**Hand-over after the visit to the panel builder**

They build control cabinets for factory machinery and need an open core-and-coil control transformer, single phase, to feed contactor coils, solenoids and lamps. They will take 5,000 a year.

- **Rating:** 1,500 VA continuous. 240 or 480 V in and 120 V out at 60 Hz; 230 or 460 V in and 115 V out at 50 Hz. Their fitter picks the input voltage with a screwdriver.
- **Output:** within 5% of nominal from no load to full resistive load. When contactors pull in at five times rated current, it must hold 85% of nominal.
- **Heat:** 55 K rise at most, class 105 insulation, 40 °C still air in the cabinet.
- **Insulation:** 2.5 kV for one minute. Bare live metal keeps 6 mm through air and 8 mm over surfaces, to steel and between terminals.
- **Room:** 190 mm wide, 215 mm deep, 170 mm high. One person lifts it in, so 20 kg at most.
- **Mounting:** their horizontal plates are already drilled for four M10 or 3/8 inch bolts, 146.1 mm apart across the width and 162.1 mm front to back. They want 3 mm of adjustment each way in depth.
- **Wiring:** M4 ring or fork lugs, supply on one side and load on the other. A terminal must stand an 80 N pull on the wire and a 100 N push from the screwdriver. The earth wire has an M5 ring lug, and all the steelwork must be earthed.
- **Transport:** it travels bolted in the cabinet; allow 2 g in any direction.
- **Noise:** loose, buzzing units are their main complaint.

The cabinet gives the fuses and the guard against touch.

Works cost should stay under 150 dollars.

We have the usual transformer works: machining, welding, presses, coil winding, ovens, paint and varnish. Outside firms do moulding, casting, plating, laser cutting and insulation cutting, and we buy fasteners from stock.

---

**How much iron, and how wide**

At 1,500 VA the secondary carries 12.5 A at 120 V, or 13.0 A at 115 V. The 50 Hz supply is the harder case for the iron, because the flux swings more slowly.

A toroid would be compact, but every turn must be threaded through its hole, and it needs an extra plate to reach four bolts. With 150 dollars to spend I choose stamped E and I laminations. Two Es punched leg to leg leave window slugs that are exactly two Is, so almost no steel is wasted.

The width limit helps to pick the size. A 63.5 mm tongue makes a core 190.5 mm wide, which is just out. A 50.8 mm tongue needs a 107 mm stack for the same iron, and its window is only 25.4 mm wide. With the winding height that remains, the three windings alone build up to 27.4 mm. The 57.15 mm tongue between them gives a core 171.45 mm wide and 142.9 mm high, with windows 28.6 x 85.7 mm.

I stack it to 95 mm: 259 sheets of 0.35 mm M270-35A, or 90.65 mm of steel. With 147 turns on 240 V, each turn carries 1.63 V. Peak flux density is 1.63 / (4.44 x 60 x 0.05715 x 0.09065) = 1.18 T, and 1.36 T on 230 V at 50 Hz. Going down to 1.0 T at 60 Hz with the same turns would add about 2.5 kg of steel and break the 20 kg limit.

**Copper in a 28.6 mm window**

Two primaries of equal turns give both input voltages: in series for 480 V, in parallel for 240 V. The secondary has 75 turns, so it gives 240 x 75 / 147 = 122.4 V unloaded.

I could put both primaries inside and the secondary outside, which saves one barrier. Putting the secondary between them cuts the leakage to about a quarter. Contactor inrush is mostly reactive, so that is where leakage hurts, and I accept the second barrier.

The inner primary is 15 AWG in four layers, the secondary 10 AWG in three, and the outer primary 14 AWG in four. The outer turns are longer, about 0.45 m against 0.34 m. One gauge more copper brings the two resistances to 0.54 and 0.52 ohm, so they share the current when in parallel. In 15 AWG the outer one would be near 0.69 ohm and leave the inner one overloaded. Current densities at 60 Hz are 1.9, 2.4 and 1.5 A/mm2 from the inside out.

A moulded bobbin would need a tool and would take window width. I wind on a glued paper tube with a 1.5 mm wall, with 0.15 mm kraft paper between layers and 0.5 mm barriers between windings. The turns are 70 mm high in an 84 mm coil, which leaves 7 mm of tube and barrier at each end. Cuffs on the layer paper hold the end turns. Pressboard liners fold round the coil in the windows and leave about 1 mm to the outer legs.

The coil's ends are bowed, so the wire pulls down onto the paper there as well. The bow leaves a 4.3 mm gap at each end of the stack. A pair of folding wedges in GPO-3, 1 in 20, fills each gap: 10 mm of driving takes up 0.5 mm. This is my first answer to the buzzing; varnish is the second.

**Six terminals on a paper coil**

A terminal block on top has only 17.6 mm under the height limit, and it adds a bracket and more joints. There is room beyond the coil's ends, so the terminals go there: four at the back, two at the front.

Each terminal is an angle of 2.3 mm brass, tapped M4, with a 40 mm leg shut in a three-ply board. A whole aramid backing lies underneath and bears the soldering heat. A 2.4 mm pressboard pad has pockets for the legs. A 1.6 mm pressboard strip lets the plates and leads through but keeps the legs in. A taut band of glass cloth binds the boards to the coil. The 100 N push acts 10.85 mm from the middle of the leg: 100 x 10.85 / (10.5 x 2.3² / 6) = 117 MPa, so the brass can't be dead soft.

The lugs fan out at 9.5 degrees, which leaves about 11 mm between neighbours. The back row runs H1, H3, H2, H4. Two brass links on H3-H2 give 480 V; moved to H1-H3 and H2-H4 they give 240 V. The supply always goes to the outer two.

Four layers bring both ends of a primary out at the bottom, below the lugs. The secondary's three layers don't: one end comes out at the top, and its lead has to run down past its lug and hook up into it. I accept that longer lead, because a fourth layer of 10 AWG would not fit the window.

**Feet and earth**

Four angle brackets in 3 mm S235 clamp the stack with four 1/4-20 bolts. At 20 kg and 2 g each foot sees about 100 N. With the mounting bolt at the outer end of its slot the lever is 36 mm to the middle of the upright leg, and at the bolt-hole section the stress is 100 x 36 / 26.1 = 138 MPa. In 2 mm it would be about 310 MPa, above yield. At 2 g sideways, with the mass centred 81 mm up, tipping lifts a foot with 392 x 81 / (2 x 146.1) = 109 N before the weight is taken off, or 150 MPa.

The sheets are insulated from each other, so clamping doesn't reliably earth them. On the right side a slotted spring pin surrounds each bolt, presses on the punched edge of every sheet and grips the rear bracket that carries the M5 earth stud. No net flux passes between those two pins. Bonding the left side to the sheets too would close a loop round some of the flux, so the left bolts run in phenolic sleeves. A copper strap under the lower rear nuts bonds the other rear bracket, and the bolts bond the front ones.

**Making and building 5,000**

Laminations, brackets and lugs justify dies; 20,000 brackets a year share one strip width and one bend. Liners and board plies are cut with steel rules, so they start as flat blanks. Wedges and sleeves are sawn from stock. Bolts, nuts, washers, screws, spring pins and the earth stud with its nut and washer are bought.

The coil is wound from the tube outward. The boards are glued up with their lugs and fixed on, the leads are soldered in open channels where they can be inspected, and the wrap goes over. Liners and outer wedges follow. The Es go through the tube in packets of seven from alternate ends, and the Is close them. Packets save handling but cost some magnetising current compared with single sheets.

Then come the earth bracket and pins, the sleeves, the other brackets, bolts, strap and nuts. The inner wedges are driven once the stack is tight. Everything is clamped bare, masked at the lugs and the earth point, then dipped and baked once. That one dip is insulation seal, glue and paint together. The earth washer and nut, links, screws and label finish it.

**Against the brief**

- **Output voltage:** met. Hot copper loss is about 33 W, or 0.21 ohm seen from the secondary: 122.4 - 12.5 x 0.21 = 119.8 V, within 114 to 126 V. At 50 Hz it runs from 117.3 to 114.6 V; the limits are 109.3 and 120.7 V.
- **Inrush:** met by calculation. I estimate the leakage reactance at only 0.03 ohm, so the impedance stays near 0.21 ohm. At 50 Hz, 65 A x 0.21 ohm takes 14 V at most, whatever the power factor, and leaves 103 V; the limit is 98 V.
- **Temperature rise:** to be tested. I estimate 49 to 53 K at 60 Hz, a thin margin. At 50 Hz the copper loss rises to about 36 W, so the test must cover it. Even with the same iron loss, the total goes from 58 to 61 W and the estimate to about 52 to 56 K, which can miss the 55 K limit. A lower-loss sheet, such as M235-35A, has to be worked out before release.
- **Insulation distances:** met. About 11 mm between terminals, with steel further off; 8.5 mm over the surface from turns to core. The limits are 6 mm through air and 8 mm over surfaces. The 2.5 kV is to be tested.
- **Room:** met, at 171.5 wide, 194 deep over the feet and 152.5 mm high, in a space of 190 x 215 x 170 mm.
- **Mass:** met, 18 kg of the 20 allowed.
- **Mounting:** met. Slots of 11.2 x 17.5 mm give an M10 bolt 3.75 mm each way, where 3 mm is wanted.
- **Input choice and wiring:** met, with links, M4 screws and an M5 stud. A straight bare wire isn't retained; it must be hooked or have a lug.
- **Terminal loads:** the push isn't yet shown to be safe in the brass, because 117 MPa can bend annealed C260 and no temper is specified. The lugs must be called up in half-hard strip; the board's hold under push and pull is to be tested.
- **Earthing:** every piece of steelwork has a path; its resistance is to be tested.
- **Transport:** met by calculation, 138 MPa upward and 150 MPa sideways against 235.
- **Noise:** to be tested.
- **Cost:** not costed; the sum against 150 dollars is due before release. Scrapless laminations, no bobbin tool and the single dip serve it.

The varnish is the only seal, and it makes the unit one block: a failed coil means a new transformer.

design.py (build123d, millimetres) builds the pieces and their assembly, and ends with product, the parts list, where each made piece names the folder of its shop programs. Its other words: bodies: what moves as one, the first standing still; joins: how the copies of a body hold; joints: a tree, each at 0 in the pose drawn; holds_by: the pair that keeps a setting, or hand, or load; stops: copies that meet at the end of a range; order: each copy with the way it comes from, and how far; show: about six seconds of the product at work; comes_out: pulls right out; part_of: the larger machine; in_place: wound, tied or threaded where it sits; yearly: how many are made in a year; spec: the ratings, loads, sizes and flows of such a product; tools: tool points with their payload; harnesses: wires and cables with their ends, holds and runs, cut to length.

FILE: design.py
"""Open core-and-coil control transformer, 1.5 kVA, 240/480 V to 120 V."""
from collections import namedtuple
from itertools import pairwise
from math import ceil, radians, sin, sqrt

from build123d import *


# Core: EI-225 laminations in packets, laid in from above and below in turn
TONGUE, STACK, HEIGHT = 57.15, 95, 152.4
LEG = TONGUE / 2
WIDTH, CORE_H, WINDOW_H = 6 * LEG, 5 * LEG, 3 * LEG
MID_Z = HEIGHT - CORE_H / 2
SHEET, PACKETS = 0.35, 37  # seven sheets to a packet, a stacking factor of 0.954; the last is made up to the gauge
PACKET = STACK / PACKETS
BOLT_HOLE, BOLT_EDGE = 8, 8
BOLT_X, BOLT_Z = WIDTH / 2 - BOLT_EDGE, CORE_H / 2 - BOLT_EDGE

# Brackets
BRACKET_W, BRACKET_T, BRACKET_R, FOOT = 25.4, 3, 3, 49.5
MOUNT_X, MOUNT_Y, SLOT_W, SLOT_L = 146.1, 162.1, 11.2, 17.5  # slots for 3/8 inch or M10 bolts
HOLE_OFFSET, SLOT_Y = BOLT_X - MOUNT_X / 2, (MOUNT_Y - STACK) / 2

# Through-bolts, 1/4-20, tightened on bare metal before the dip
BOLT_D, BOLT_PITCH, BOLT_L, HEX_AF, HEAD_H, NUT_H = 6.35, 1.27, 114.3, 11.1, 4, 5.6
BOLT_THREAD = 19
WASHER_BORE, WASHER_D, LOCK_BORE, LOCK_D, WASHER_T = 7.1, 15.9, 6.5, 12.4, 1.6  # ASME B18.21.1
# The core is earthed once, on the stud's side: there a slotted spring pin round each bolt presses on the bare punched edge
# of every sheet and grips the earth bracket. No net flux passes between the two pins; the other bolts are sleeved
PIN_WALL, PIN_L, PIN_SLOT, PIN_LEAD, PIN_SEAT = 0.75, 100, 1, 1.5, 7.94  # ISO 13337 as fitted, in a seat reamed 5/16 inch
SLEEVE_D, SLEEVE_WALL, SLEEVE_L = 7.6, 0.5, STACK - 1
STRAP_W, STRAP_T = 15, 0.5  # bonds the far brackets, under the lower nuts
CLAMP_Y = STACK / 2 + BRACKET_T

# Earth stud, M5, on the rear right bracket: an M5 ring lug lies on a bare patch round it
STUD_D, STUD_L, STUD_NUT_AF, STUD_NUT_H = 5, 16, 8, 4.7
STAR_BORE, STAR_D, STAR_T = 5.3, 10, 0.6

# Coil. Each contour is (half width, radius of the bowed ends, corner radius).
VA, PRIMARY_V, SECONDARY_V, HZ = 1500, 240, 120, 60  # 55 K rise, class 105 insulation
FRONT, BACK, TOP, BOTTOM = -1, 1, 1, -1
COIL_H, BOW_CENTRE = 84, 50
TURNS_H, PAPER, CUFF, NOTCH = 70, 0.15, 5, 8  # cuffs on the layer paper hold the end turns, and are notched at the leads
TUBE_WALL, BARRIER_T, WRAP_T, ENAMEL = 1.5, 0.5, 0.5, 0.12
EVEN, LAY = Vector(1, 1, 1), Vector(1, 1, 0.7)  # how a contour grows under paper, and under wire
BORE = Vector(29, 102, 1)  # 0.85 over the tongue, and at its corners 0.7 over the stack
TUBE = BORE + EVEN * TUBE_WALL
Winding = namedtuple("Winding", "inner outer layers turns gauge start")


def wound(inner, count, turns, gauge, start):
    """A winding on a contour, with the inner and outer contour of each layer."""
    layer = LAY * (AWG[gauge] + ENAMEL)
    pitch = layer + EVEN * PAPER
    layers = [(inner + pitch * n, inner + pitch * n + layer) for n in range(count)]
    return Winding(inner, layers[-1][1], layers, turns, gauge, start)


# The outer primary is longer and one gauge thicker, so that both share the current in parallel
PRIMARY_TURNS, SECONDARY_TURNS, AWG = 147, 75, {15: 1.45, 14: 1.63, 10: 2.59}
SECONDARY_A = VA / SECONDARY_V
PRIMARY_A = round(SECONDARY_A * SECONDARY_TURNS / PRIMARY_TURNS / 2, 1)  # in each primary
INNER_PRIMARY = wound(TUBE, 4, PRIMARY_TURNS, 15, BOTTOM)
SECONDARY = wound(INNER_PRIMARY.outer + EVEN * BARRIER_T, 3, SECONDARY_TURNS, 10, TOP)
OUTER_PRIMARY = wound(SECONDARY.outer + EVEN * BARRIER_T, 4, PRIMARY_TURNS, 14, BOTTOM)
WINDINGS = {"Inner primary": INNER_PRIMARY, "Secondary": SECONDARY, "Outer primary": OUTER_PRIMARY}
COVER = OUTER_PRIMARY.outer + EVEN * BARRIER_T
WRAP = COVER + EVEN * WRAP_T
LINER_T = 0.5
COIL_Z = MID_Z - WINDOW_H / 2 + LINER_T + COIL_H / 2  # it sits on the lower yoke

# A pair of folding wedges, 1 in 20, at each end of the stack; 10 mm of driving takes up 0.5
WEDGE_W, WEDGE_L, WEDGE_TIP, WEDGE_HEEL = 12, 64, 0.8, 4
WEDGE_SLOPE = (WEDGE_HEEL - WEDGE_TIP) / WEDGE_L
WEDGE_GAP = sqrt(BORE.Y ** 2 - (WEDGE_W / 2) ** 2) - BOW_CENTRE - STACK / 2
WEDGE_SHIFT = (WEDGE_TIP + WEDGE_HEEL - WEDGE_GAP) / WEDGE_SLOPE / 2

# Terminals, fanned out round the bowed ends
LUG_T, LUG_W, LUG_REACH, LUG_LEG, LUG_R, LUG_Z, LUG_STEP = 2.3, 10.5, 17.5, 40, 2, 110, 9.5  # 0.090 inch strip
FORK_W, FORK_L, FORK_R, PILOT_D = 2.7, 8, 1.2, 3  # the bared lead, doubled if thin, is pinched and soldered in the leg's fork
SCREW_D, SCREW_PITCH, SCREW_L, PAN_D, PAN_H = 4, 0.7, 8, 8, 2.4  # ISO 1580 M4, for M4 ring or fork lugs or a hooked wire
SCREW_OUT, FORK_Z = 12, LUG_Z - LUG_LEG

# Each row of lugs is shut in a board of three plies: a whole backing, a pad with pockets for the legs, and a slotted strip
Ply = namedtuple("Ply", "radius thickness opening")
BACKING = Ply(COVER.Y, 0.8, 0)
PAD = Ply(BACKING.radius + BACKING.thickness, 2.4, LUG_LEG)
STRIP = Ply(PAD.radius + PAD.thickness, 1.6, LUG_T + LUG_R)
LUG_SEAT, BOARD_FACE = PAD.radius, STRIP.radius + STRIP.thickness
BOARD_ARC = {FRONT: 31, BACK: 38}
LUG_PLAY, SLIT_PLAY = 0.1, 0.4  # round a lug in the board and in the wrap
CHANNEL_W, LEAD_R = 4.4, 8  # the leads lie in channels through pad and strip
RIM_STEPS, HOOK_STEPS, HOOK_Z = -0.2, 1.3, FORK_Z - 14  # X1's way along the rim, and its hook under the wrap
LINK_T, LINK_EYE, LINK_WAIST, LINK_HOLE = 0.6, 9, 5, 5
LINK_PITCH = 2 * (LUG_SEAT + SCREW_OUT) * sin(radians(LUG_STEP / 2))
START, FINISH = 0.25, 0.75  # where in a winding's build its two ends come out
# Steps count lug pitches from the middle. A lead leaves its winding at lead_steps, and passes lift clear of the paper.
Terminal = namedtuple("Terminal", "side steps winding depth end lead_steps lift lead_length")
TERMINALS = {  # all are wound the same way round
    "H1": Terminal(BACK, -1.5, "Inner primary", START, BOTTOM, -1.3, 5, 66),
    "H3": Terminal(BACK, -0.5, "Outer primary", START, BOTTOM, 0, 5, 54),
    "H2": Terminal(BACK, 0.5, "Inner primary", FINISH, BOTTOM, 0.5, 5, 62),
    "H4": Terminal(BACK, 1.5, "Outer primary", FINISH, BOTTOM, 0.9, 5, 54),
    "X2": Terminal(FRONT, -0.5, "Secondary", FINISH, BOTTOM, 0.3, 7, 62),
    "X1": Terminal(FRONT, 0.5, "Secondary", START, TOP, -0.8, 3, 144)}
LEAD_SLEEVE = 0.5
LINKED = ("H3", "H2")  # both links lie here for 480 V; for 240 V they go to H1-H3 and H2-H4

LABEL_L, LABEL_W, LABEL_R, LABEL_T = 90, 39, 3, 0.1


def fan(side, steps, radius, z):
    """A place on a bowed end of the coil, with its y pointing outward."""
    return Rot(Z=90 - 90 * side) * Pos(0, -BOW_CENTRE) * Rot(Z=-side * steps * LUG_STEP) * Pos(0, radius, z)


def screw_seat(name):
    t = TERMINALS[name]
    return fan(t.side, t.steps, LUG_SEAT + SCREW_OUT, LUG_Z + 2 * LINK_T * (name in LINKED))


def lead_exit(t, z):
    """Where a terminal's lead leaves the turns of a winding whose middle is at z."""
    w = WINDINGS[t.winding]
    return fan(t.side, t.lead_steps, w.inner.Y + t.depth * (w.outer.Y - w.inner.Y), z + t.end * TURNS_H / 2)


def route(t):
    """Steps and height of a lead's bends at the board. From above it runs along the rim, down past its lug, and hooks up."""
    over = COIL_Z + t.end * (COIL_H / 2 + t.lift)
    return [(RIM_STEPS, over), (HOOK_STEPS, over), (HOOK_STEPS, HOOK_Z), (t.steps, HOOK_Z)] if t.end == TOP else [(t.steps, over)]


def contour(size):
    half, bow, corner = size
    with BuildSketch() as plan:
        Rectangle(2 * half, 2 * bow)
        for side in (FRONT, BACK):
            with Locations((0, side * BOW_CENTRE)):
                Circle(bow, mode=Mode.INTERSECT)
        fillet(plan.vertices(), corner)
    return plan.sketch


def ring(inner, outer, height=COIL_H):
    with BuildPart() as band:
        with BuildSketch():
            add(contour(outer))
            add(contour(inner), mode=Mode.SUBTRACT)
        extrude(amount=height / 2, both=True)
    return band.part


def angle(reach, rise, width, thickness, radius):
    """A bent strip with its heel on the x axis, one leg along y and one along z."""
    with BuildPart() as strip:
        with BuildSketch(Plane.YZ) as section:
            Rectangle(reach, thickness, align=Align.MIN)
            Rectangle(thickness, rise, align=Align.MIN)
            fillet(section.vertices().sort_by_distance((0, 0))[1], radius)
            fillet(section.vertices().sort_by_distance((0, 0))[0], radius + thickness)
        extrude(amount=width / 2, both=True)
    return strip.part


def make_e_packet():
    with BuildPart() as packet:
        with BuildSketch(Plane.XZ):
            with Locations((0, -LEG / 2)):
                Rectangle(WIDTH, CORE_H - LEG)
            with GridLocations(TONGUE + LEG, 0, 2, 1):
                Rectangle(LEG, WINDOW_H, mode=Mode.SUBTRACT)
            with Locations((-BOLT_X, -BOLT_Z), (BOLT_X, -BOLT_Z)):
                Circle(BOLT_HOLE / 2, mode=Mode.SUBTRACT)
        extrude(amount=PACKET / 2, both=True)
    return packet.part


def make_i_packet():
    with BuildPart() as packet:
        with BuildSketch(Plane.XZ):
            with Locations((0, (CORE_H - LEG) / 2)):
                Rectangle(WIDTH, LEG)
            with Locations((-BOLT_X, BOLT_Z), (BOLT_X, BOLT_Z)):
                Circle(BOLT_HOLE / 2, mode=Mode.SUBTRACT)
        extrude(amount=PACKET / 2, both=True)
    return packet.part


def make_bracket(hand, hole=BOLT_HOLE):
    with BuildPart() as bracket:
        add(angle(FOOT, HEIGHT, BRACKET_W, BRACKET_T, BRACKET_R))
        with BuildSketch(Plane.XZ):
            with Locations((hand * HOLE_OFFSET, MID_Z)), GridLocations(0, 2 * BOLT_Z, 1, 2):
                Circle(hole / 2)
        extrude(amount=-BRACKET_T, mode=Mode.SUBTRACT)
        with BuildSketch(), Locations((0, SLOT_Y)):
            SlotOverall(SLOT_L, SLOT_W, rotation=90)
        extrude(amount=BRACKET_T, mode=Mode.SUBTRACT)
    return bracket.part


def make_left_bracket():
    return make_bracket(1)


def make_right_bracket():
    return make_bracket(-1)


def make_earth_bracket():
    with BuildPart() as bracket:
        add(make_bracket(1, PIN_SEAT))
        with Locations(Pos(Z=MID_Z) * Rot(X=90)):
            Hole(STUD_D / 2)  # for the earth stud
    return bracket.part


def make_winding_tube():
    return ring(BORE, TUBE)


def make_winding(name):
    """The room of each layer of turns, and of the wire where it climbs through the paper's lap to the next."""
    w = WINDINGS[name]
    wire = AWG[w.gauge]
    with BuildPart() as winding:
        for n, (inner, outer) in enumerate(w.layers):
            if n:
                with Locations(fan(BACK, 0, inner.Y, w.start * (-1) ** n * (TURNS_H - wire) / 2)):
                    Box(NOTCH, wire, wire)
            add(ring(inner, outer, TURNS_H))
    return winding.part


def make_layer_paper(name):
    """The paper that is wound in between the layers, with its cuffs above and below the turns."""
    w = WINDINGS[name]
    with BuildPart() as paper:
        add(ring(w.inner, w.outer, TURNS_H + 2 * CUFF))
        for (_, under), (over, _) in zip(w.layers, w.layers[1:]):
            add(ring(under, over))
        add(make_winding(name), mode=Mode.SUBTRACT)
        with Locations(*[lead_exit(t, t.end * NOTCH / 2) for t in TERMINALS.values() if t.winding == name]):
            Box(NOTCH, 0.6 * (w.outer.Y - w.inner.Y), NOTCH, mode=Mode.SUBTRACT)
    return paper.part


def make_inner_primary():
    return make_winding("Inner primary")


def make_secondary():
    return make_winding("Secondary")


def make_outer_primary():
    return make_winding("Outer primary")


def make_inner_paper():
    return make_layer_paper("Inner primary")


def make_middle_paper():
    return make_layer_paper("Secondary")


def make_outer_paper():
    return make_layer_paper("Outer primary")


def make_inner_barrier():
    return ring(INNER_PRIMARY.outer, SECONDARY.inner)


def make_outer_barrier():
    return ring(SECONDARY.outer, OUTER_PRIMARY.inner)


def make_coil_cover():
    return ring(OUTER_PRIMARY.outer, COVER)


def cutouts(side, ply):
    """Each lug's opening with its lead's channel, and the steps at which the middle of the two lies."""
    step = side * STRIP.radius * radians(LUG_STEP)
    for t in TERMINALS.values():
        if t.side == side and ply.opening:
            middle = (t.steps + HOOK_STEPS) / 2 if t.end == TOP else t.steps
            way = [((steps - middle) * step, z) for steps, z in (*route(t), (t.steps, FORK_Z + FORK_L))]
            with BuildSketch() as cutout:
                with BuildLine():
                    if t.end == TOP:
                        FilletPolyline(way, radius=LEAD_R)
                    else:
                        Line(way)
                trace(line_width=CHANNEL_W)
                with Locations(((t.steps - middle) * step, LUG_Z - ply.opening / 2)):
                    Rectangle(LUG_W + 2 * LUG_PLAY, ply.opening + 2 * LUG_PLAY)
            yield middle, Pos(Y=-COIL_Z) * cutout.sketch


def make_ply(side, ply):
    cuts = [fan(side, steps, ply.radius, 0) * Rot(X=90) * cutout for steps, cutout in cutouts(side, ply)]
    edge = fan(side, side * BOARD_ARC[side] / 2 / LUG_STEP, ply.radius + ply.thickness / 2, 0)
    with BuildPart() as sheet:
        with BuildSketch(Plane(edge * Plane.YZ.location)):
            Rectangle(ply.thickness, COIL_H)
        revolve(axis=Axis((0, -side * BOW_CENTRE, 0), (0, 0, 1)), revolution_arc=BOARD_ARC[side])
        for cut in cuts:
            extrude(cut, amount=2 * ply.thickness, both=True, mode=Mode.SUBTRACT)
    return sheet.part


def make_primary_backing():
    return make_ply(BACK, BACKING)


def make_secondary_backing():
    return make_ply(FRONT, BACKING)


def make_primary_pad():
    return make_ply(BACK, PAD)


def make_secondary_pad():
    return make_ply(FRONT, PAD)


def make_primary_strip():
    return make_ply(BACK, STRIP)


def make_secondary_strip():
    return make_ply(FRONT, STRIP)


def make_outer_wrap():
    """Drawn taut: it lies on both boards, and runs straight from their edges to the corners of the coil."""
    corners = contour(COVER).edges().filter_by(GeomType.CIRCLE).sort_by(SortBy.RADIUS)[:4]
    with BuildPart() as wrap:
        with BuildSketch():
            with BuildLine():
                add(corners)
                for side, arc in BOARD_ARC.items():
                    CenterArc((0, -side * BOW_CENTRE), BOARD_FACE, 90 * side - arc / 2, arc)
            inside = make_hull()
            offset(amount=WRAP_T, kind=Kind.INTERSECTION)
            add(inside, mode=Mode.SUBTRACT)
        extrude(amount=COIL_H / 2, both=True)
        with Locations(*[fan(t.side, t.steps, BOARD_FACE, LUG_Z - COIL_Z - STRIP.opening / 2) for t in TERMINALS.values()]):
            Box(LUG_W + 2 * SLIT_PLAY, 4 * WRAP_T, STRIP.opening + 2 * SLIT_PLAY, mode=Mode.SUBTRACT)
    return wrap.part


def liner_plan():
    """The liner from above: its flaps follow the corners of the coil, and reach in over the tube."""
    straight = contour(WRAP).edges().filter_by(GeomType.LINE)[0].length
    with BuildSketch() as plan:
        add(contour(WRAP))
        split(bisect_by=Plane.YZ.offset(BORE.X))
        with Locations((WRAP.X, 0)):
            Rectangle(4 * LINER_T, straight)
    return plan.sketch


def make_window_liner():
    with BuildPart() as liner:
        with BuildSketch(Plane.XZ):
            RectangleRounded(2 * (WRAP.X + 2 * LINER_T), COIL_H + 2 * LINER_T, 2 * LINER_T)
            RectangleRounded(2 * (WRAP.X + LINER_T), COIL_H, LINER_T, mode=Mode.SUBTRACT)
        extrude(amount=WRAP.Y, both=True)
        extrude(liner_plan().moved(Pos(Z=-COIL_H)), amount=2 * COIL_H, dir=(0, 0, 1), mode=Mode.INTERSECT)
    return liner.part


def make_wedge():
    with BuildPart() as wedge:
        with BuildSketch(Plane.YZ):
            Polygon((0, -WEDGE_L / 2), (WEDGE_TIP, -WEDGE_L / 2), (WEDGE_HEEL, WEDGE_L / 2), (0, WEDGE_L / 2), align=None)
        extrude(amount=WEDGE_W / 2, both=True)
    return wedge.part


def make_terminal_lug():
    with BuildPart() as lug:
        add(angle(LUG_REACH, LUG_LEG, LUG_W, LUG_T, LUG_R), rotation=(0, 180, 0))
        with Locations((0, SCREW_OUT)):
            Hole(SCREW_D / 2)
        with BuildSketch(Plane.XZ):
            with Locations((0, -LUG_LEG / 2)):
                Circle(PILOT_D / 2)
            with Locations((0, -LUG_LEG)):
                RectangleRounded(FORK_W, 2 * FORK_L, FORK_R)
        extrude(amount=-LUG_T, mode=Mode.SUBTRACT)
    return lug.part


def make_link():
    with BuildPart() as link:
        with BuildSketch() as plan:
            Rectangle(LINK_PITCH, LINK_WAIST)
            with GridLocations(LINK_PITCH, 0, 2, 1):
                Circle(LINK_EYE / 2)
            fillet(plan.vertices().filter_by(lambda v: abs(v.Y) > 1), 2)
        extrude(amount=LINK_T)
        with GridLocations(LINK_PITCH, 0, 2, 1):
            Hole(LINK_HOLE / 2)
    return link.part


def make_label():
    with BuildPart() as label:
        with BuildSketch():
            RectangleRounded(LABEL_L, LABEL_W, LABEL_R)
        extrude(amount=LABEL_T)
    return label.part


def bush(outside, bore, length):
    with BuildPart() as part:
        with BuildSketch():
            Circle(outside / 2)
            Circle(bore / 2, mode=Mode.SUBTRACT)
        extrude(amount=length)
    return part.part


def make_bolt_sleeve():
    return bush(SLEEVE_D, SLEEVE_D - 2 * SLEEVE_WALL, SLEEVE_L)


def make_spring_pin():
    with BuildPart() as pin:
        add(bush(BOLT_HOLE, BOLT_HOLE - 2 * PIN_WALL, PIN_L))
        outside = pin.faces().sort_by(SortBy.AREA)[-1]
        chamfer(outside.edges().filter_by(GeomType.CIRCLE), PIN_LEAD, PIN_WALL / 2, reference=outside)
        Box(PIN_SLOT, BOLT_HOLE, PIN_L, align=(Align.CENTER, Align.MIN, Align.MIN), mode=Mode.SUBTRACT)
    return pin.part


def make_earth_strap():
    with BuildPart() as strap:
        with BuildSketch():
            Rectangle(WIDTH, STRAP_W)
        extrude(amount=STRAP_T)
        with GridLocations(2 * BOLT_X, 0, 2, 1):
            Hole(WASHER_BORE / 2)
    return strap.part


def make_washer():
    return bush(WASHER_D, WASHER_BORE, WASHER_T)


def make_lock_washer():
    with BuildPart() as washer:
        add(bush(LOCK_D, LOCK_BORE, WASHER_T))
        Box(0.8, LOCK_D, LOCK_D, align=(Align.CENTER, Align.MIN, Align.CENTER), mode=Mode.SUBTRACT)
    return washer.part


def hexagon(flats, height):
    with BuildPart() as head:
        with BuildSketch():
            corners = RegularPolygon(flats / 2, 6, major_radius=False).radius
        extrude(amount=height)
        with BuildSketch(Plane.XZ) as section:
            Rectangle(corners + 0.1, height, align=Align.MIN)
            chamfer(section.vertices().group_by(Axis.X)[-1], 0.08 * flats)
        revolve(mode=Mode.INTERSECT)
    return head.part


def make_bolt():
    with BuildPart() as bolt:
        with BuildSketch():
            Circle(BOLT_D / 2)
        extrude(amount=-BOLT_L)
        chamfer(bolt.edges().sort_by(Axis.Z)[0], 0.6)
        add(hexagon(HEX_AF, HEAD_H))
    return bolt.part


def make_nut(flats=HEX_AF, height=NUT_H, bore=BOLT_D):
    with BuildPart() as nut:
        add(hexagon(flats, height))
        Hole(bore / 2)
    return nut.part


def make_earth_nut():
    return make_nut(STUD_NUT_AF, STUD_NUT_H, STUD_D)


def make_earth_washer():
    return bush(STAR_D, STAR_BORE, STAR_T)


def make_earth_stud():
    with BuildPart() as stud:
        with BuildSketch():
            Circle(STUD_D / 2)
        extrude(amount=STUD_L)
        chamfer(stud.edges().sort_by(Axis.Z)[-1], 0.6)
    return stud.part


def make_terminal_screw():
    with BuildPart() as screw:
        with BuildSketch():
            Circle(PAN_D / 2)
        extrude(amount=PAN_H)
        fillet(screw.edges().sort_by(Axis.Z)[-1], 1.6)
        with BuildSketch():
            Circle(SCREW_D / 2)
        extrude(amount=-SCREW_L)
        with Locations((0, 0, PAN_H)):
            Box(1.2, PAN_D, 2, mode=Mode.SUBTRACT)
    return screw.part


if __name__ == "__main__":
    e_packet, i_packet, right = make_e_packet(), make_i_packet(), make_right_bracket()
    liner, wedge, lug, link, screw = make_window_liner(), make_wedge(), make_terminal_lug(), make_link(), make_terminal_screw()
    pin, sleeve = make_spring_pin(), make_bolt_sleeve()
    washer, lock_washer, bolt, nut = make_washer(), make_lock_washer(), make_bolt(), make_nut()
    middle, both_sides = Pos(Z=COIL_Z), (Rot(Z=180), Rot(Z=0))
    packets = [Pos(0, (n + 0.5) * PACKET - STACK / 2, MID_Z) * Rot(Y=180 * (n % 2)) for n in range(PACKETS)]
    bolts = [Pos(x, 0, MID_Z + z) * Rot(X=90) for z in (-BOLT_Z, BOLT_Z) for x in (-BOLT_X, BOLT_X)]
    heads = [place * Pos(Z=CLAMP_Y) for place in bolts]
    tails = [place * Pos(Z=-CLAMP_Y - STRAP_T * (place.position.Z < MID_Z)) for place in bolts]
    pair = (Pos(0, STACK / 2, WEDGE_SHIFT), Pos(0, STACK / 2 + WEDGE_GAP, -WEDGE_SHIFT) * Rot(X=180))
    stud = Pos(MOUNT_X / 2, STACK / 2, MID_Z) * Rot(X=-90)
    assembly = Compound(children=[
        *[place * e_packet for place in packets],  # E packet
        *[place * i_packet for place in packets],  # I packet
        Rot(Z=180) * Pos(MOUNT_X / 2, STACK / 2) * make_left_bracket(),  # Left bracket-1
        Pos(MOUNT_X / 2, STACK / 2) * make_earth_bracket(),  # Earth bracket-1
        *[side * Pos(-MOUNT_X / 2, STACK / 2) * right for side in both_sides],  # Right bracket
        middle * make_winding_tube(),  # Winding tube-1
        middle * make_inner_primary(),  # Inner primary-1
        middle * make_inner_paper(),  # Inner paper-1
        middle * make_inner_barrier(),  # Inner barrier-1
        middle * make_secondary(),  # Secondary-1
        middle * make_middle_paper(),  # Middle paper-1
        middle * make_outer_barrier(),  # Outer barrier-1
        middle * make_outer_primary(),  # Outer primary-1
        middle * make_outer_paper(),  # Outer paper-1
        middle * make_coil_cover(),  # Coil cover-1
        middle * make_primary_backing(),  # Primary backing-1
        middle * make_primary_pad(),  # Primary pad-1
        middle * make_primary_strip(),  # Primary strip-1
        middle * make_secondary_backing(),  # Secondary backing-1
        middle * make_secondary_pad(),  # Secondary pad-1
        middle * make_secondary_strip(),  # Secondary strip-1
        middle * make_outer_wrap(),  # Outer wrap-1
        *[middle * side * liner for side in both_sides],  # Window liner
        *[middle * side * place * wedge for side in both_sides for place in pair],  # Wedge
        *[fan(t.side, t.steps, LUG_SEAT, LUG_Z) * lug for t in TERMINALS.values()],  # Terminal lug
        *[Pos(0, screw_seat(LINKED[0]).position.Y, LUG_Z + n * LINK_T) * link for n in range(2)],  # Link
        *[screw_seat(name) * screw for name in TERMINALS],  # Terminal screw
        *[place * Pos(Z=-SLEEVE_L / 2) * sleeve for place in bolts[::2]],  # Bolt sleeve
        *[place * Pos(Z=-CLAMP_Y) * pin for place in bolts[1::2]],  # Spring pin
        Pos(0, CLAMP_Y, MID_Z - BOLT_Z) * Rot(X=-90) * make_earth_strap(),  # Earth strap-1
        *[place * washer for place in heads],  # Washer
        *[place * Pos(Z=-WASHER_T) * washer for place in tails],  # Washer
        *[place * Pos(Z=WASHER_T) * bolt for place in heads],  # Bolt
        *[place * Pos(Z=-2 * WASHER_T) * lock_washer for place in tails],  # Lock washer
        *[place * Pos(Z=-2 * WASHER_T - NUT_H) * nut for place in tails],  # Nut
        stud * make_earth_stud(),  # Earth stud-1
        stud * Pos(Z=BRACKET_T) * make_earth_washer(),  # Earth washer-1
        stud * Pos(Z=BRACKET_T + STAR_T) * make_earth_nut(),  # Earth nut-1
        Pos(Z=HEIGHT) * make_label(),  # Label-1
    ])


def made(material, finish, *names):
    return {name: {"folder": name.lower().replace(" ", "_"), "material": material, "finish": finish} for name in names}


def thread(male, d, pitch, end, start=0):
    return [{"male": male, "d": d, "pitch": pitch, "from": [0, 0, start], "to": [0, 0, end]}]


def copies(name, last, first=1, step=1):
    return [f"{name}-{n}" for n in range(first, last + 1, step)]


def put(names, way, travel):
    return {"put": names, "from": way, "travel": travel}


def lead(name, lug):
    """A winding's own wire, sleeved, bent over the paper edges and soldered to its lug in the open channel, before the wrap goes on."""
    t = TERMINALS[name]
    gauge, amps = WINDINGS[t.winding].gauge, SECONDARY_A if t.side == FRONT else PRIMARY_A
    half = AWG[gauge] / 2 + LEAD_SLEEVE
    start = lead_exit(t, COIL_Z + t.end * half).position
    *bends, joint = [fan(t.side, steps, LUG_SEAT + half, z).position for steps, z in (*route(t), (t.steps, FORK_Z))]
    return {"name": f"Lead {name}", "after": f"@{BOARDS[t.side]} board",
            "ends": {"coil": {"on": f"{t.winding}-1", "by": "lead", "at": start, "out": [0, 0, t.end]},
                     "lug": {"on": lug, "by": "solder", "at": joint, "out": DOWN}},
            "runs": [{"via": ["coil", t.lead_length, [start.X, start.Y, bends[0].Z], *bends, "lug"], "dressed": True}],
            "wires": [[name, "coil.1", "lug.1", f"AWG{gauge} enamelled 600 V black", amps]]}


def board(side):
    """Strip and pad are glued together, the lugs pushed through them from behind, and the backing glued over their legs."""
    name = BOARDS[side]
    lugs = [put([lug], -fan(side, t.steps, LUG_SEAT, 0).y_axis.direction, 25) for t, lug in zip(TERMINALS.values(), LUGS) if t.side == side]
    steps = [{"put": [f"{name} strip-1"]}, put([f"{name} pad-1"], [0, -side, 0], 20), *lugs, put([f"{name} backing-1"], [0, -side, 0], 20)]
    return {"group": f"{name} board", "steps": steps}, put([f"@{name} board"], [0, side, 0], 30)


UP, DOWN, FORE, AFT = [0, 0, 1], [0, 0, -1], [0, -1, 0], [0, 1, 0]
BLACK, BROWN = "#1f1e22 varnish", "#1e1816 varnish"  # the one dip, over steel and over paper and copper
WOUND = ["Winding tube-1", "Inner primary-1", "Inner paper-1", "Inner barrier-1", "Secondary-1", "Middle paper-1",
         "Outer barrier-1", "Outer primary-1", "Outer paper-1", "Coil cover-1"]
LUGS = copies("Terminal lug", len(TERMINALS))
SCREWS = dict(zip(TERMINALS, copies("Terminal screw", len(TERMINALS))))
FEET = ["Left bracket-1", "Earth bracket-1", *copies("Right bracket", 2)]
BOARDS, PLIES = {BACK: "Primary", FRONT: "Secondary"}, ("backing", "pad", "strip")
FRONT_PACKETS = ["E packet-1", "I packet-1"]

product = {
    "name": "Single-phase control transformer, 1.5 kVA",
    "yearly": 5000,
    "pieces": {
        **made("electrical steel M270-35A", BLACK, "E packet", "I packet"),
        **made("mild steel S235", BLACK, "Left bracket", "Right bracket", "Earth bracket"),
        **made("copper winding", BROWN, *WINDINGS),
        **made("insulation winding", BROWN, "Inner paper", "Middle paper", "Outer paper"),
        **made("insulation winding", BLACK, "Winding tube", "Inner barrier", "Outer barrier", "Coil cover", "Outer wrap"),
        **made("aramid paper", BROWN, "Primary backing", "Secondary backing"),  # bears the heat of soldering
        **made("pressboard", BROWN, "Primary pad", "Secondary pad", "Primary strip", "Secondary strip", "Window liner"),
        **made("phenolic laminate", "brown plastic", "Bolt sleeve"),
        **made("copper ETP", BLACK, "Earth strap"),
        **made("GPO-3 laminate", BLACK, "Wedge"),
        **made("brass C260", "brass", "Terminal lug", "Link"),
        **made("polyester film", "white plastic", "Label"),
        "Terminal screw": {"bought": "slotted pan head screw ISO 1580 M4x8", "material": "steel", "finish": "zinc steel",
                           "threads": thread(True, SCREW_D, SCREW_PITCH, -SCREW_L)},
        "Bolt": {"bought": "hexagon bolt 1/4-20 x 4 1/2", "material": "steel", "finish": BLACK,
                 "threads": thread(True, BOLT_D, BOLT_PITCH, -BOLT_L, BOLT_THREAD - BOLT_L)},
        "Nut": {"bought": "hexagon nut 1/4-20", "material": "steel", "finish": BLACK, "threads": thread(False, BOLT_D, BOLT_PITCH, NUT_H)},
        "Washer": {"bought": "plain washer 1/4", "material": "steel", "finish": BLACK},
        "Lock washer": {"bought": "split lock washer 1/4", "material": "spring steel", "finish": BLACK},
        "Spring pin": {"bought": "slotted spring pin, light duty, ISO 13337 8x100", "material": "spring steel", "finish": "steel"},
        "Earth stud": {"bought": "STUD M5x16"},
        "Earth washer": {"bought": "serrated lock washer DIN 6798 A 5.3", "material": "spring steel", "finish": "zinc steel"},
        "Earth nut": {"bought": "ISO4032 M5"},
    },
    "bodies": {"transformer": [], **{f"screw {name}": [screw] for name, screw in SCREWS.items()}},
    "joints": [{"name": name, "type": "screw", "on": "transformer", "moves": f"screw {name}", "at": screw_seat(name).position, "axis": UP,
                "pitch": SCREW_PITCH, "range": [0, 360 * ceil(SCREW_L / SCREW_PITCH)], "comes_out": True,
                "holds_by": [SCREWS[name], lug]} for name, lug in zip(TERMINALS, LUGS)],
    "stops": [{"joint": name, "at": 0, "between": [SCREWS[name], "Link-2" if name in LINKED else lug]} for name, lug in zip(TERMINALS, LUGS)],
    "show": [{"move": {name: turns * 360 for name in TERMINALS if name not in LINKED}, "seconds": 3} for turns in (6.5, 0)],
    "joins": [["Earth stud-1", "Earth bracket-1", "press"]]  # its ribbed head is clinched flush
    + [[pin, name, "press"] for pin, packet in zip(copies("Spring pin", 2), FRONT_PACKETS) for name in (packet, "Earth bracket-1")]
    + [[a, b, "glue"] for a, b in [  # but for boards, outer wedges and label this is the baked varnish of the dip
        *pairwise([name for name in WOUND if "paper" not in name]), *zip(WOUND[1::3], WOUND[2::3]),
        *[pair for name in BOARDS.values() for pair in pairwise(["Coil cover-1", *[f"{name} {ply}-1" for ply in PLIES], "Outer wrap-1"])],
        *[(lug, f"{BOARDS[t.side]} {ply}-1") for t, lug in zip(TERMINALS.values(), LUGS) for ply in PLIES],
        *[(name, "Outer wrap-1") for name in ["Coil cover-1", *copies("Window liner", 2)]],
        *pairwise(["E packet-1", "Wedge-1", "Wedge-2", "Winding tube-1", "Wedge-4", "Wedge-3", f"E packet-{PACKETS}"]),
        *pairwise(copies("E packet", PACKETS)),
        *zip(copies("I packet", PACKETS), copies("E packet", PACKETS)),
        *zip(copies("Bolt sleeve", 2), FRONT_PACKETS),
        ("Label-1", f"I packet-{ceil(PACKETS / 2)}")]],
    "order": [
        {"put": WOUND[:1]},
        *[{"put": [name], "in_place": "wound"} for name in WOUND[1:]],  # wire and layer paper go on in turn
        *board(BACK), *board(FRONT),
        {"put": ["Outer wrap-1"], "in_place": "wound"},
        put(["Window liner-1"], [-1, 0, 0], 30), put(["Window liner-2"], [1, 0, 0], 30), put(copies("Wedge", 4, 2, 2), DOWN, 80),
        put(copies("E packet", PACKETS, 1, 2), DOWN, 100), put(copies("E packet", PACKETS, 2, 2), UP, 100),
        put(copies("I packet", PACKETS, 1, 2), UP, 40), put(copies("I packet", PACKETS, 2, 2), DOWN, 40),
        {"group": "earth", "steps": [{"put": ["Earth bracket-1"]}, put(["Earth stud-1"], FORE, 25)]}, put(["@earth"], AFT, 50),
        put(copies("Spring pin", 2), AFT, 110),  # pressed in flush, behind a drift that lines the sheets up
        put(copies("Bolt sleeve", 2), FORE, 110), put(["Left bracket-1", "Right bracket-1"], FORE, 50), put(["Right bracket-2"], AFT, 50),
        put(copies("Washer", 4), FORE, 20), put(copies("Bolt", 4), FORE, 125), put(["Earth strap-1"], AFT, 20),
        put(copies("Washer", 8, 5), AFT, 20), put(copies("Lock washer", 4), AFT, 20), put(copies("Nut", 4), AFT, 20),
        put(copies("Wedge", 4, 1, 2), UP, 110),  # driven once the stack is tight
        # All is bare up to here. Lugs and earth point are masked, and the whole unit is dipped and baked once.
        put(["Earth washer-1"], AFT, 20), put(["Earth nut-1"], AFT, 20),
        put(["Link-1"], UP, 20), put(["Link-2"], UP, 20), put(copies("Terminal screw", 6), UP, 25), put(["Label-1"], UP, 10)],
    "harnesses": [lead(name, lug) for name, lug in zip(TERMINALS, LUGS)],
    "part_of": "control cabinet",  # open type: the cabinet gives the guard against touch, the fuses and the earth wire
    # The first volts, amps and kA are the most at any terminal; each side's own rating follows.
    "spec": {"volts": 2 * PRIMARY_V, "amps": SECONDARY_A, "hz": HZ, "watts": VA, "ka": 0.7, "watts_lost": 58, "cooling": "AN",
             "primary": {"volts": 2 * PRIMARY_V, "amps": PRIMARY_A}, "secondary": {"volts": SECONDARY_V, "amps": SECONDARY_A},
             "ip": 0, "grams": 18000, "size": [WIDTH, None, HEIGHT],
             "mates": [["E packet-1", f"EI core {WIDTH:g}"],
                       *[[foot, f"slot {SLOT_W}x{SLOT_L}"] for foot in FEET],
                       *[[lug, "M4"] for lug in LUGS]],
             "swap": {"pull": UP, "grip": "E packet-1", "release": "four mounting bolts", "live": False, "tools": True},
             "loads": [{"on": LUGS[-1], "newtons": newtons, "way": way, "at": screw_seat("X1").position}
                       for newtons, way in ((80, FORE), (100, DOWN))]},  # a pull on the wire, a push of the screwdriver
}
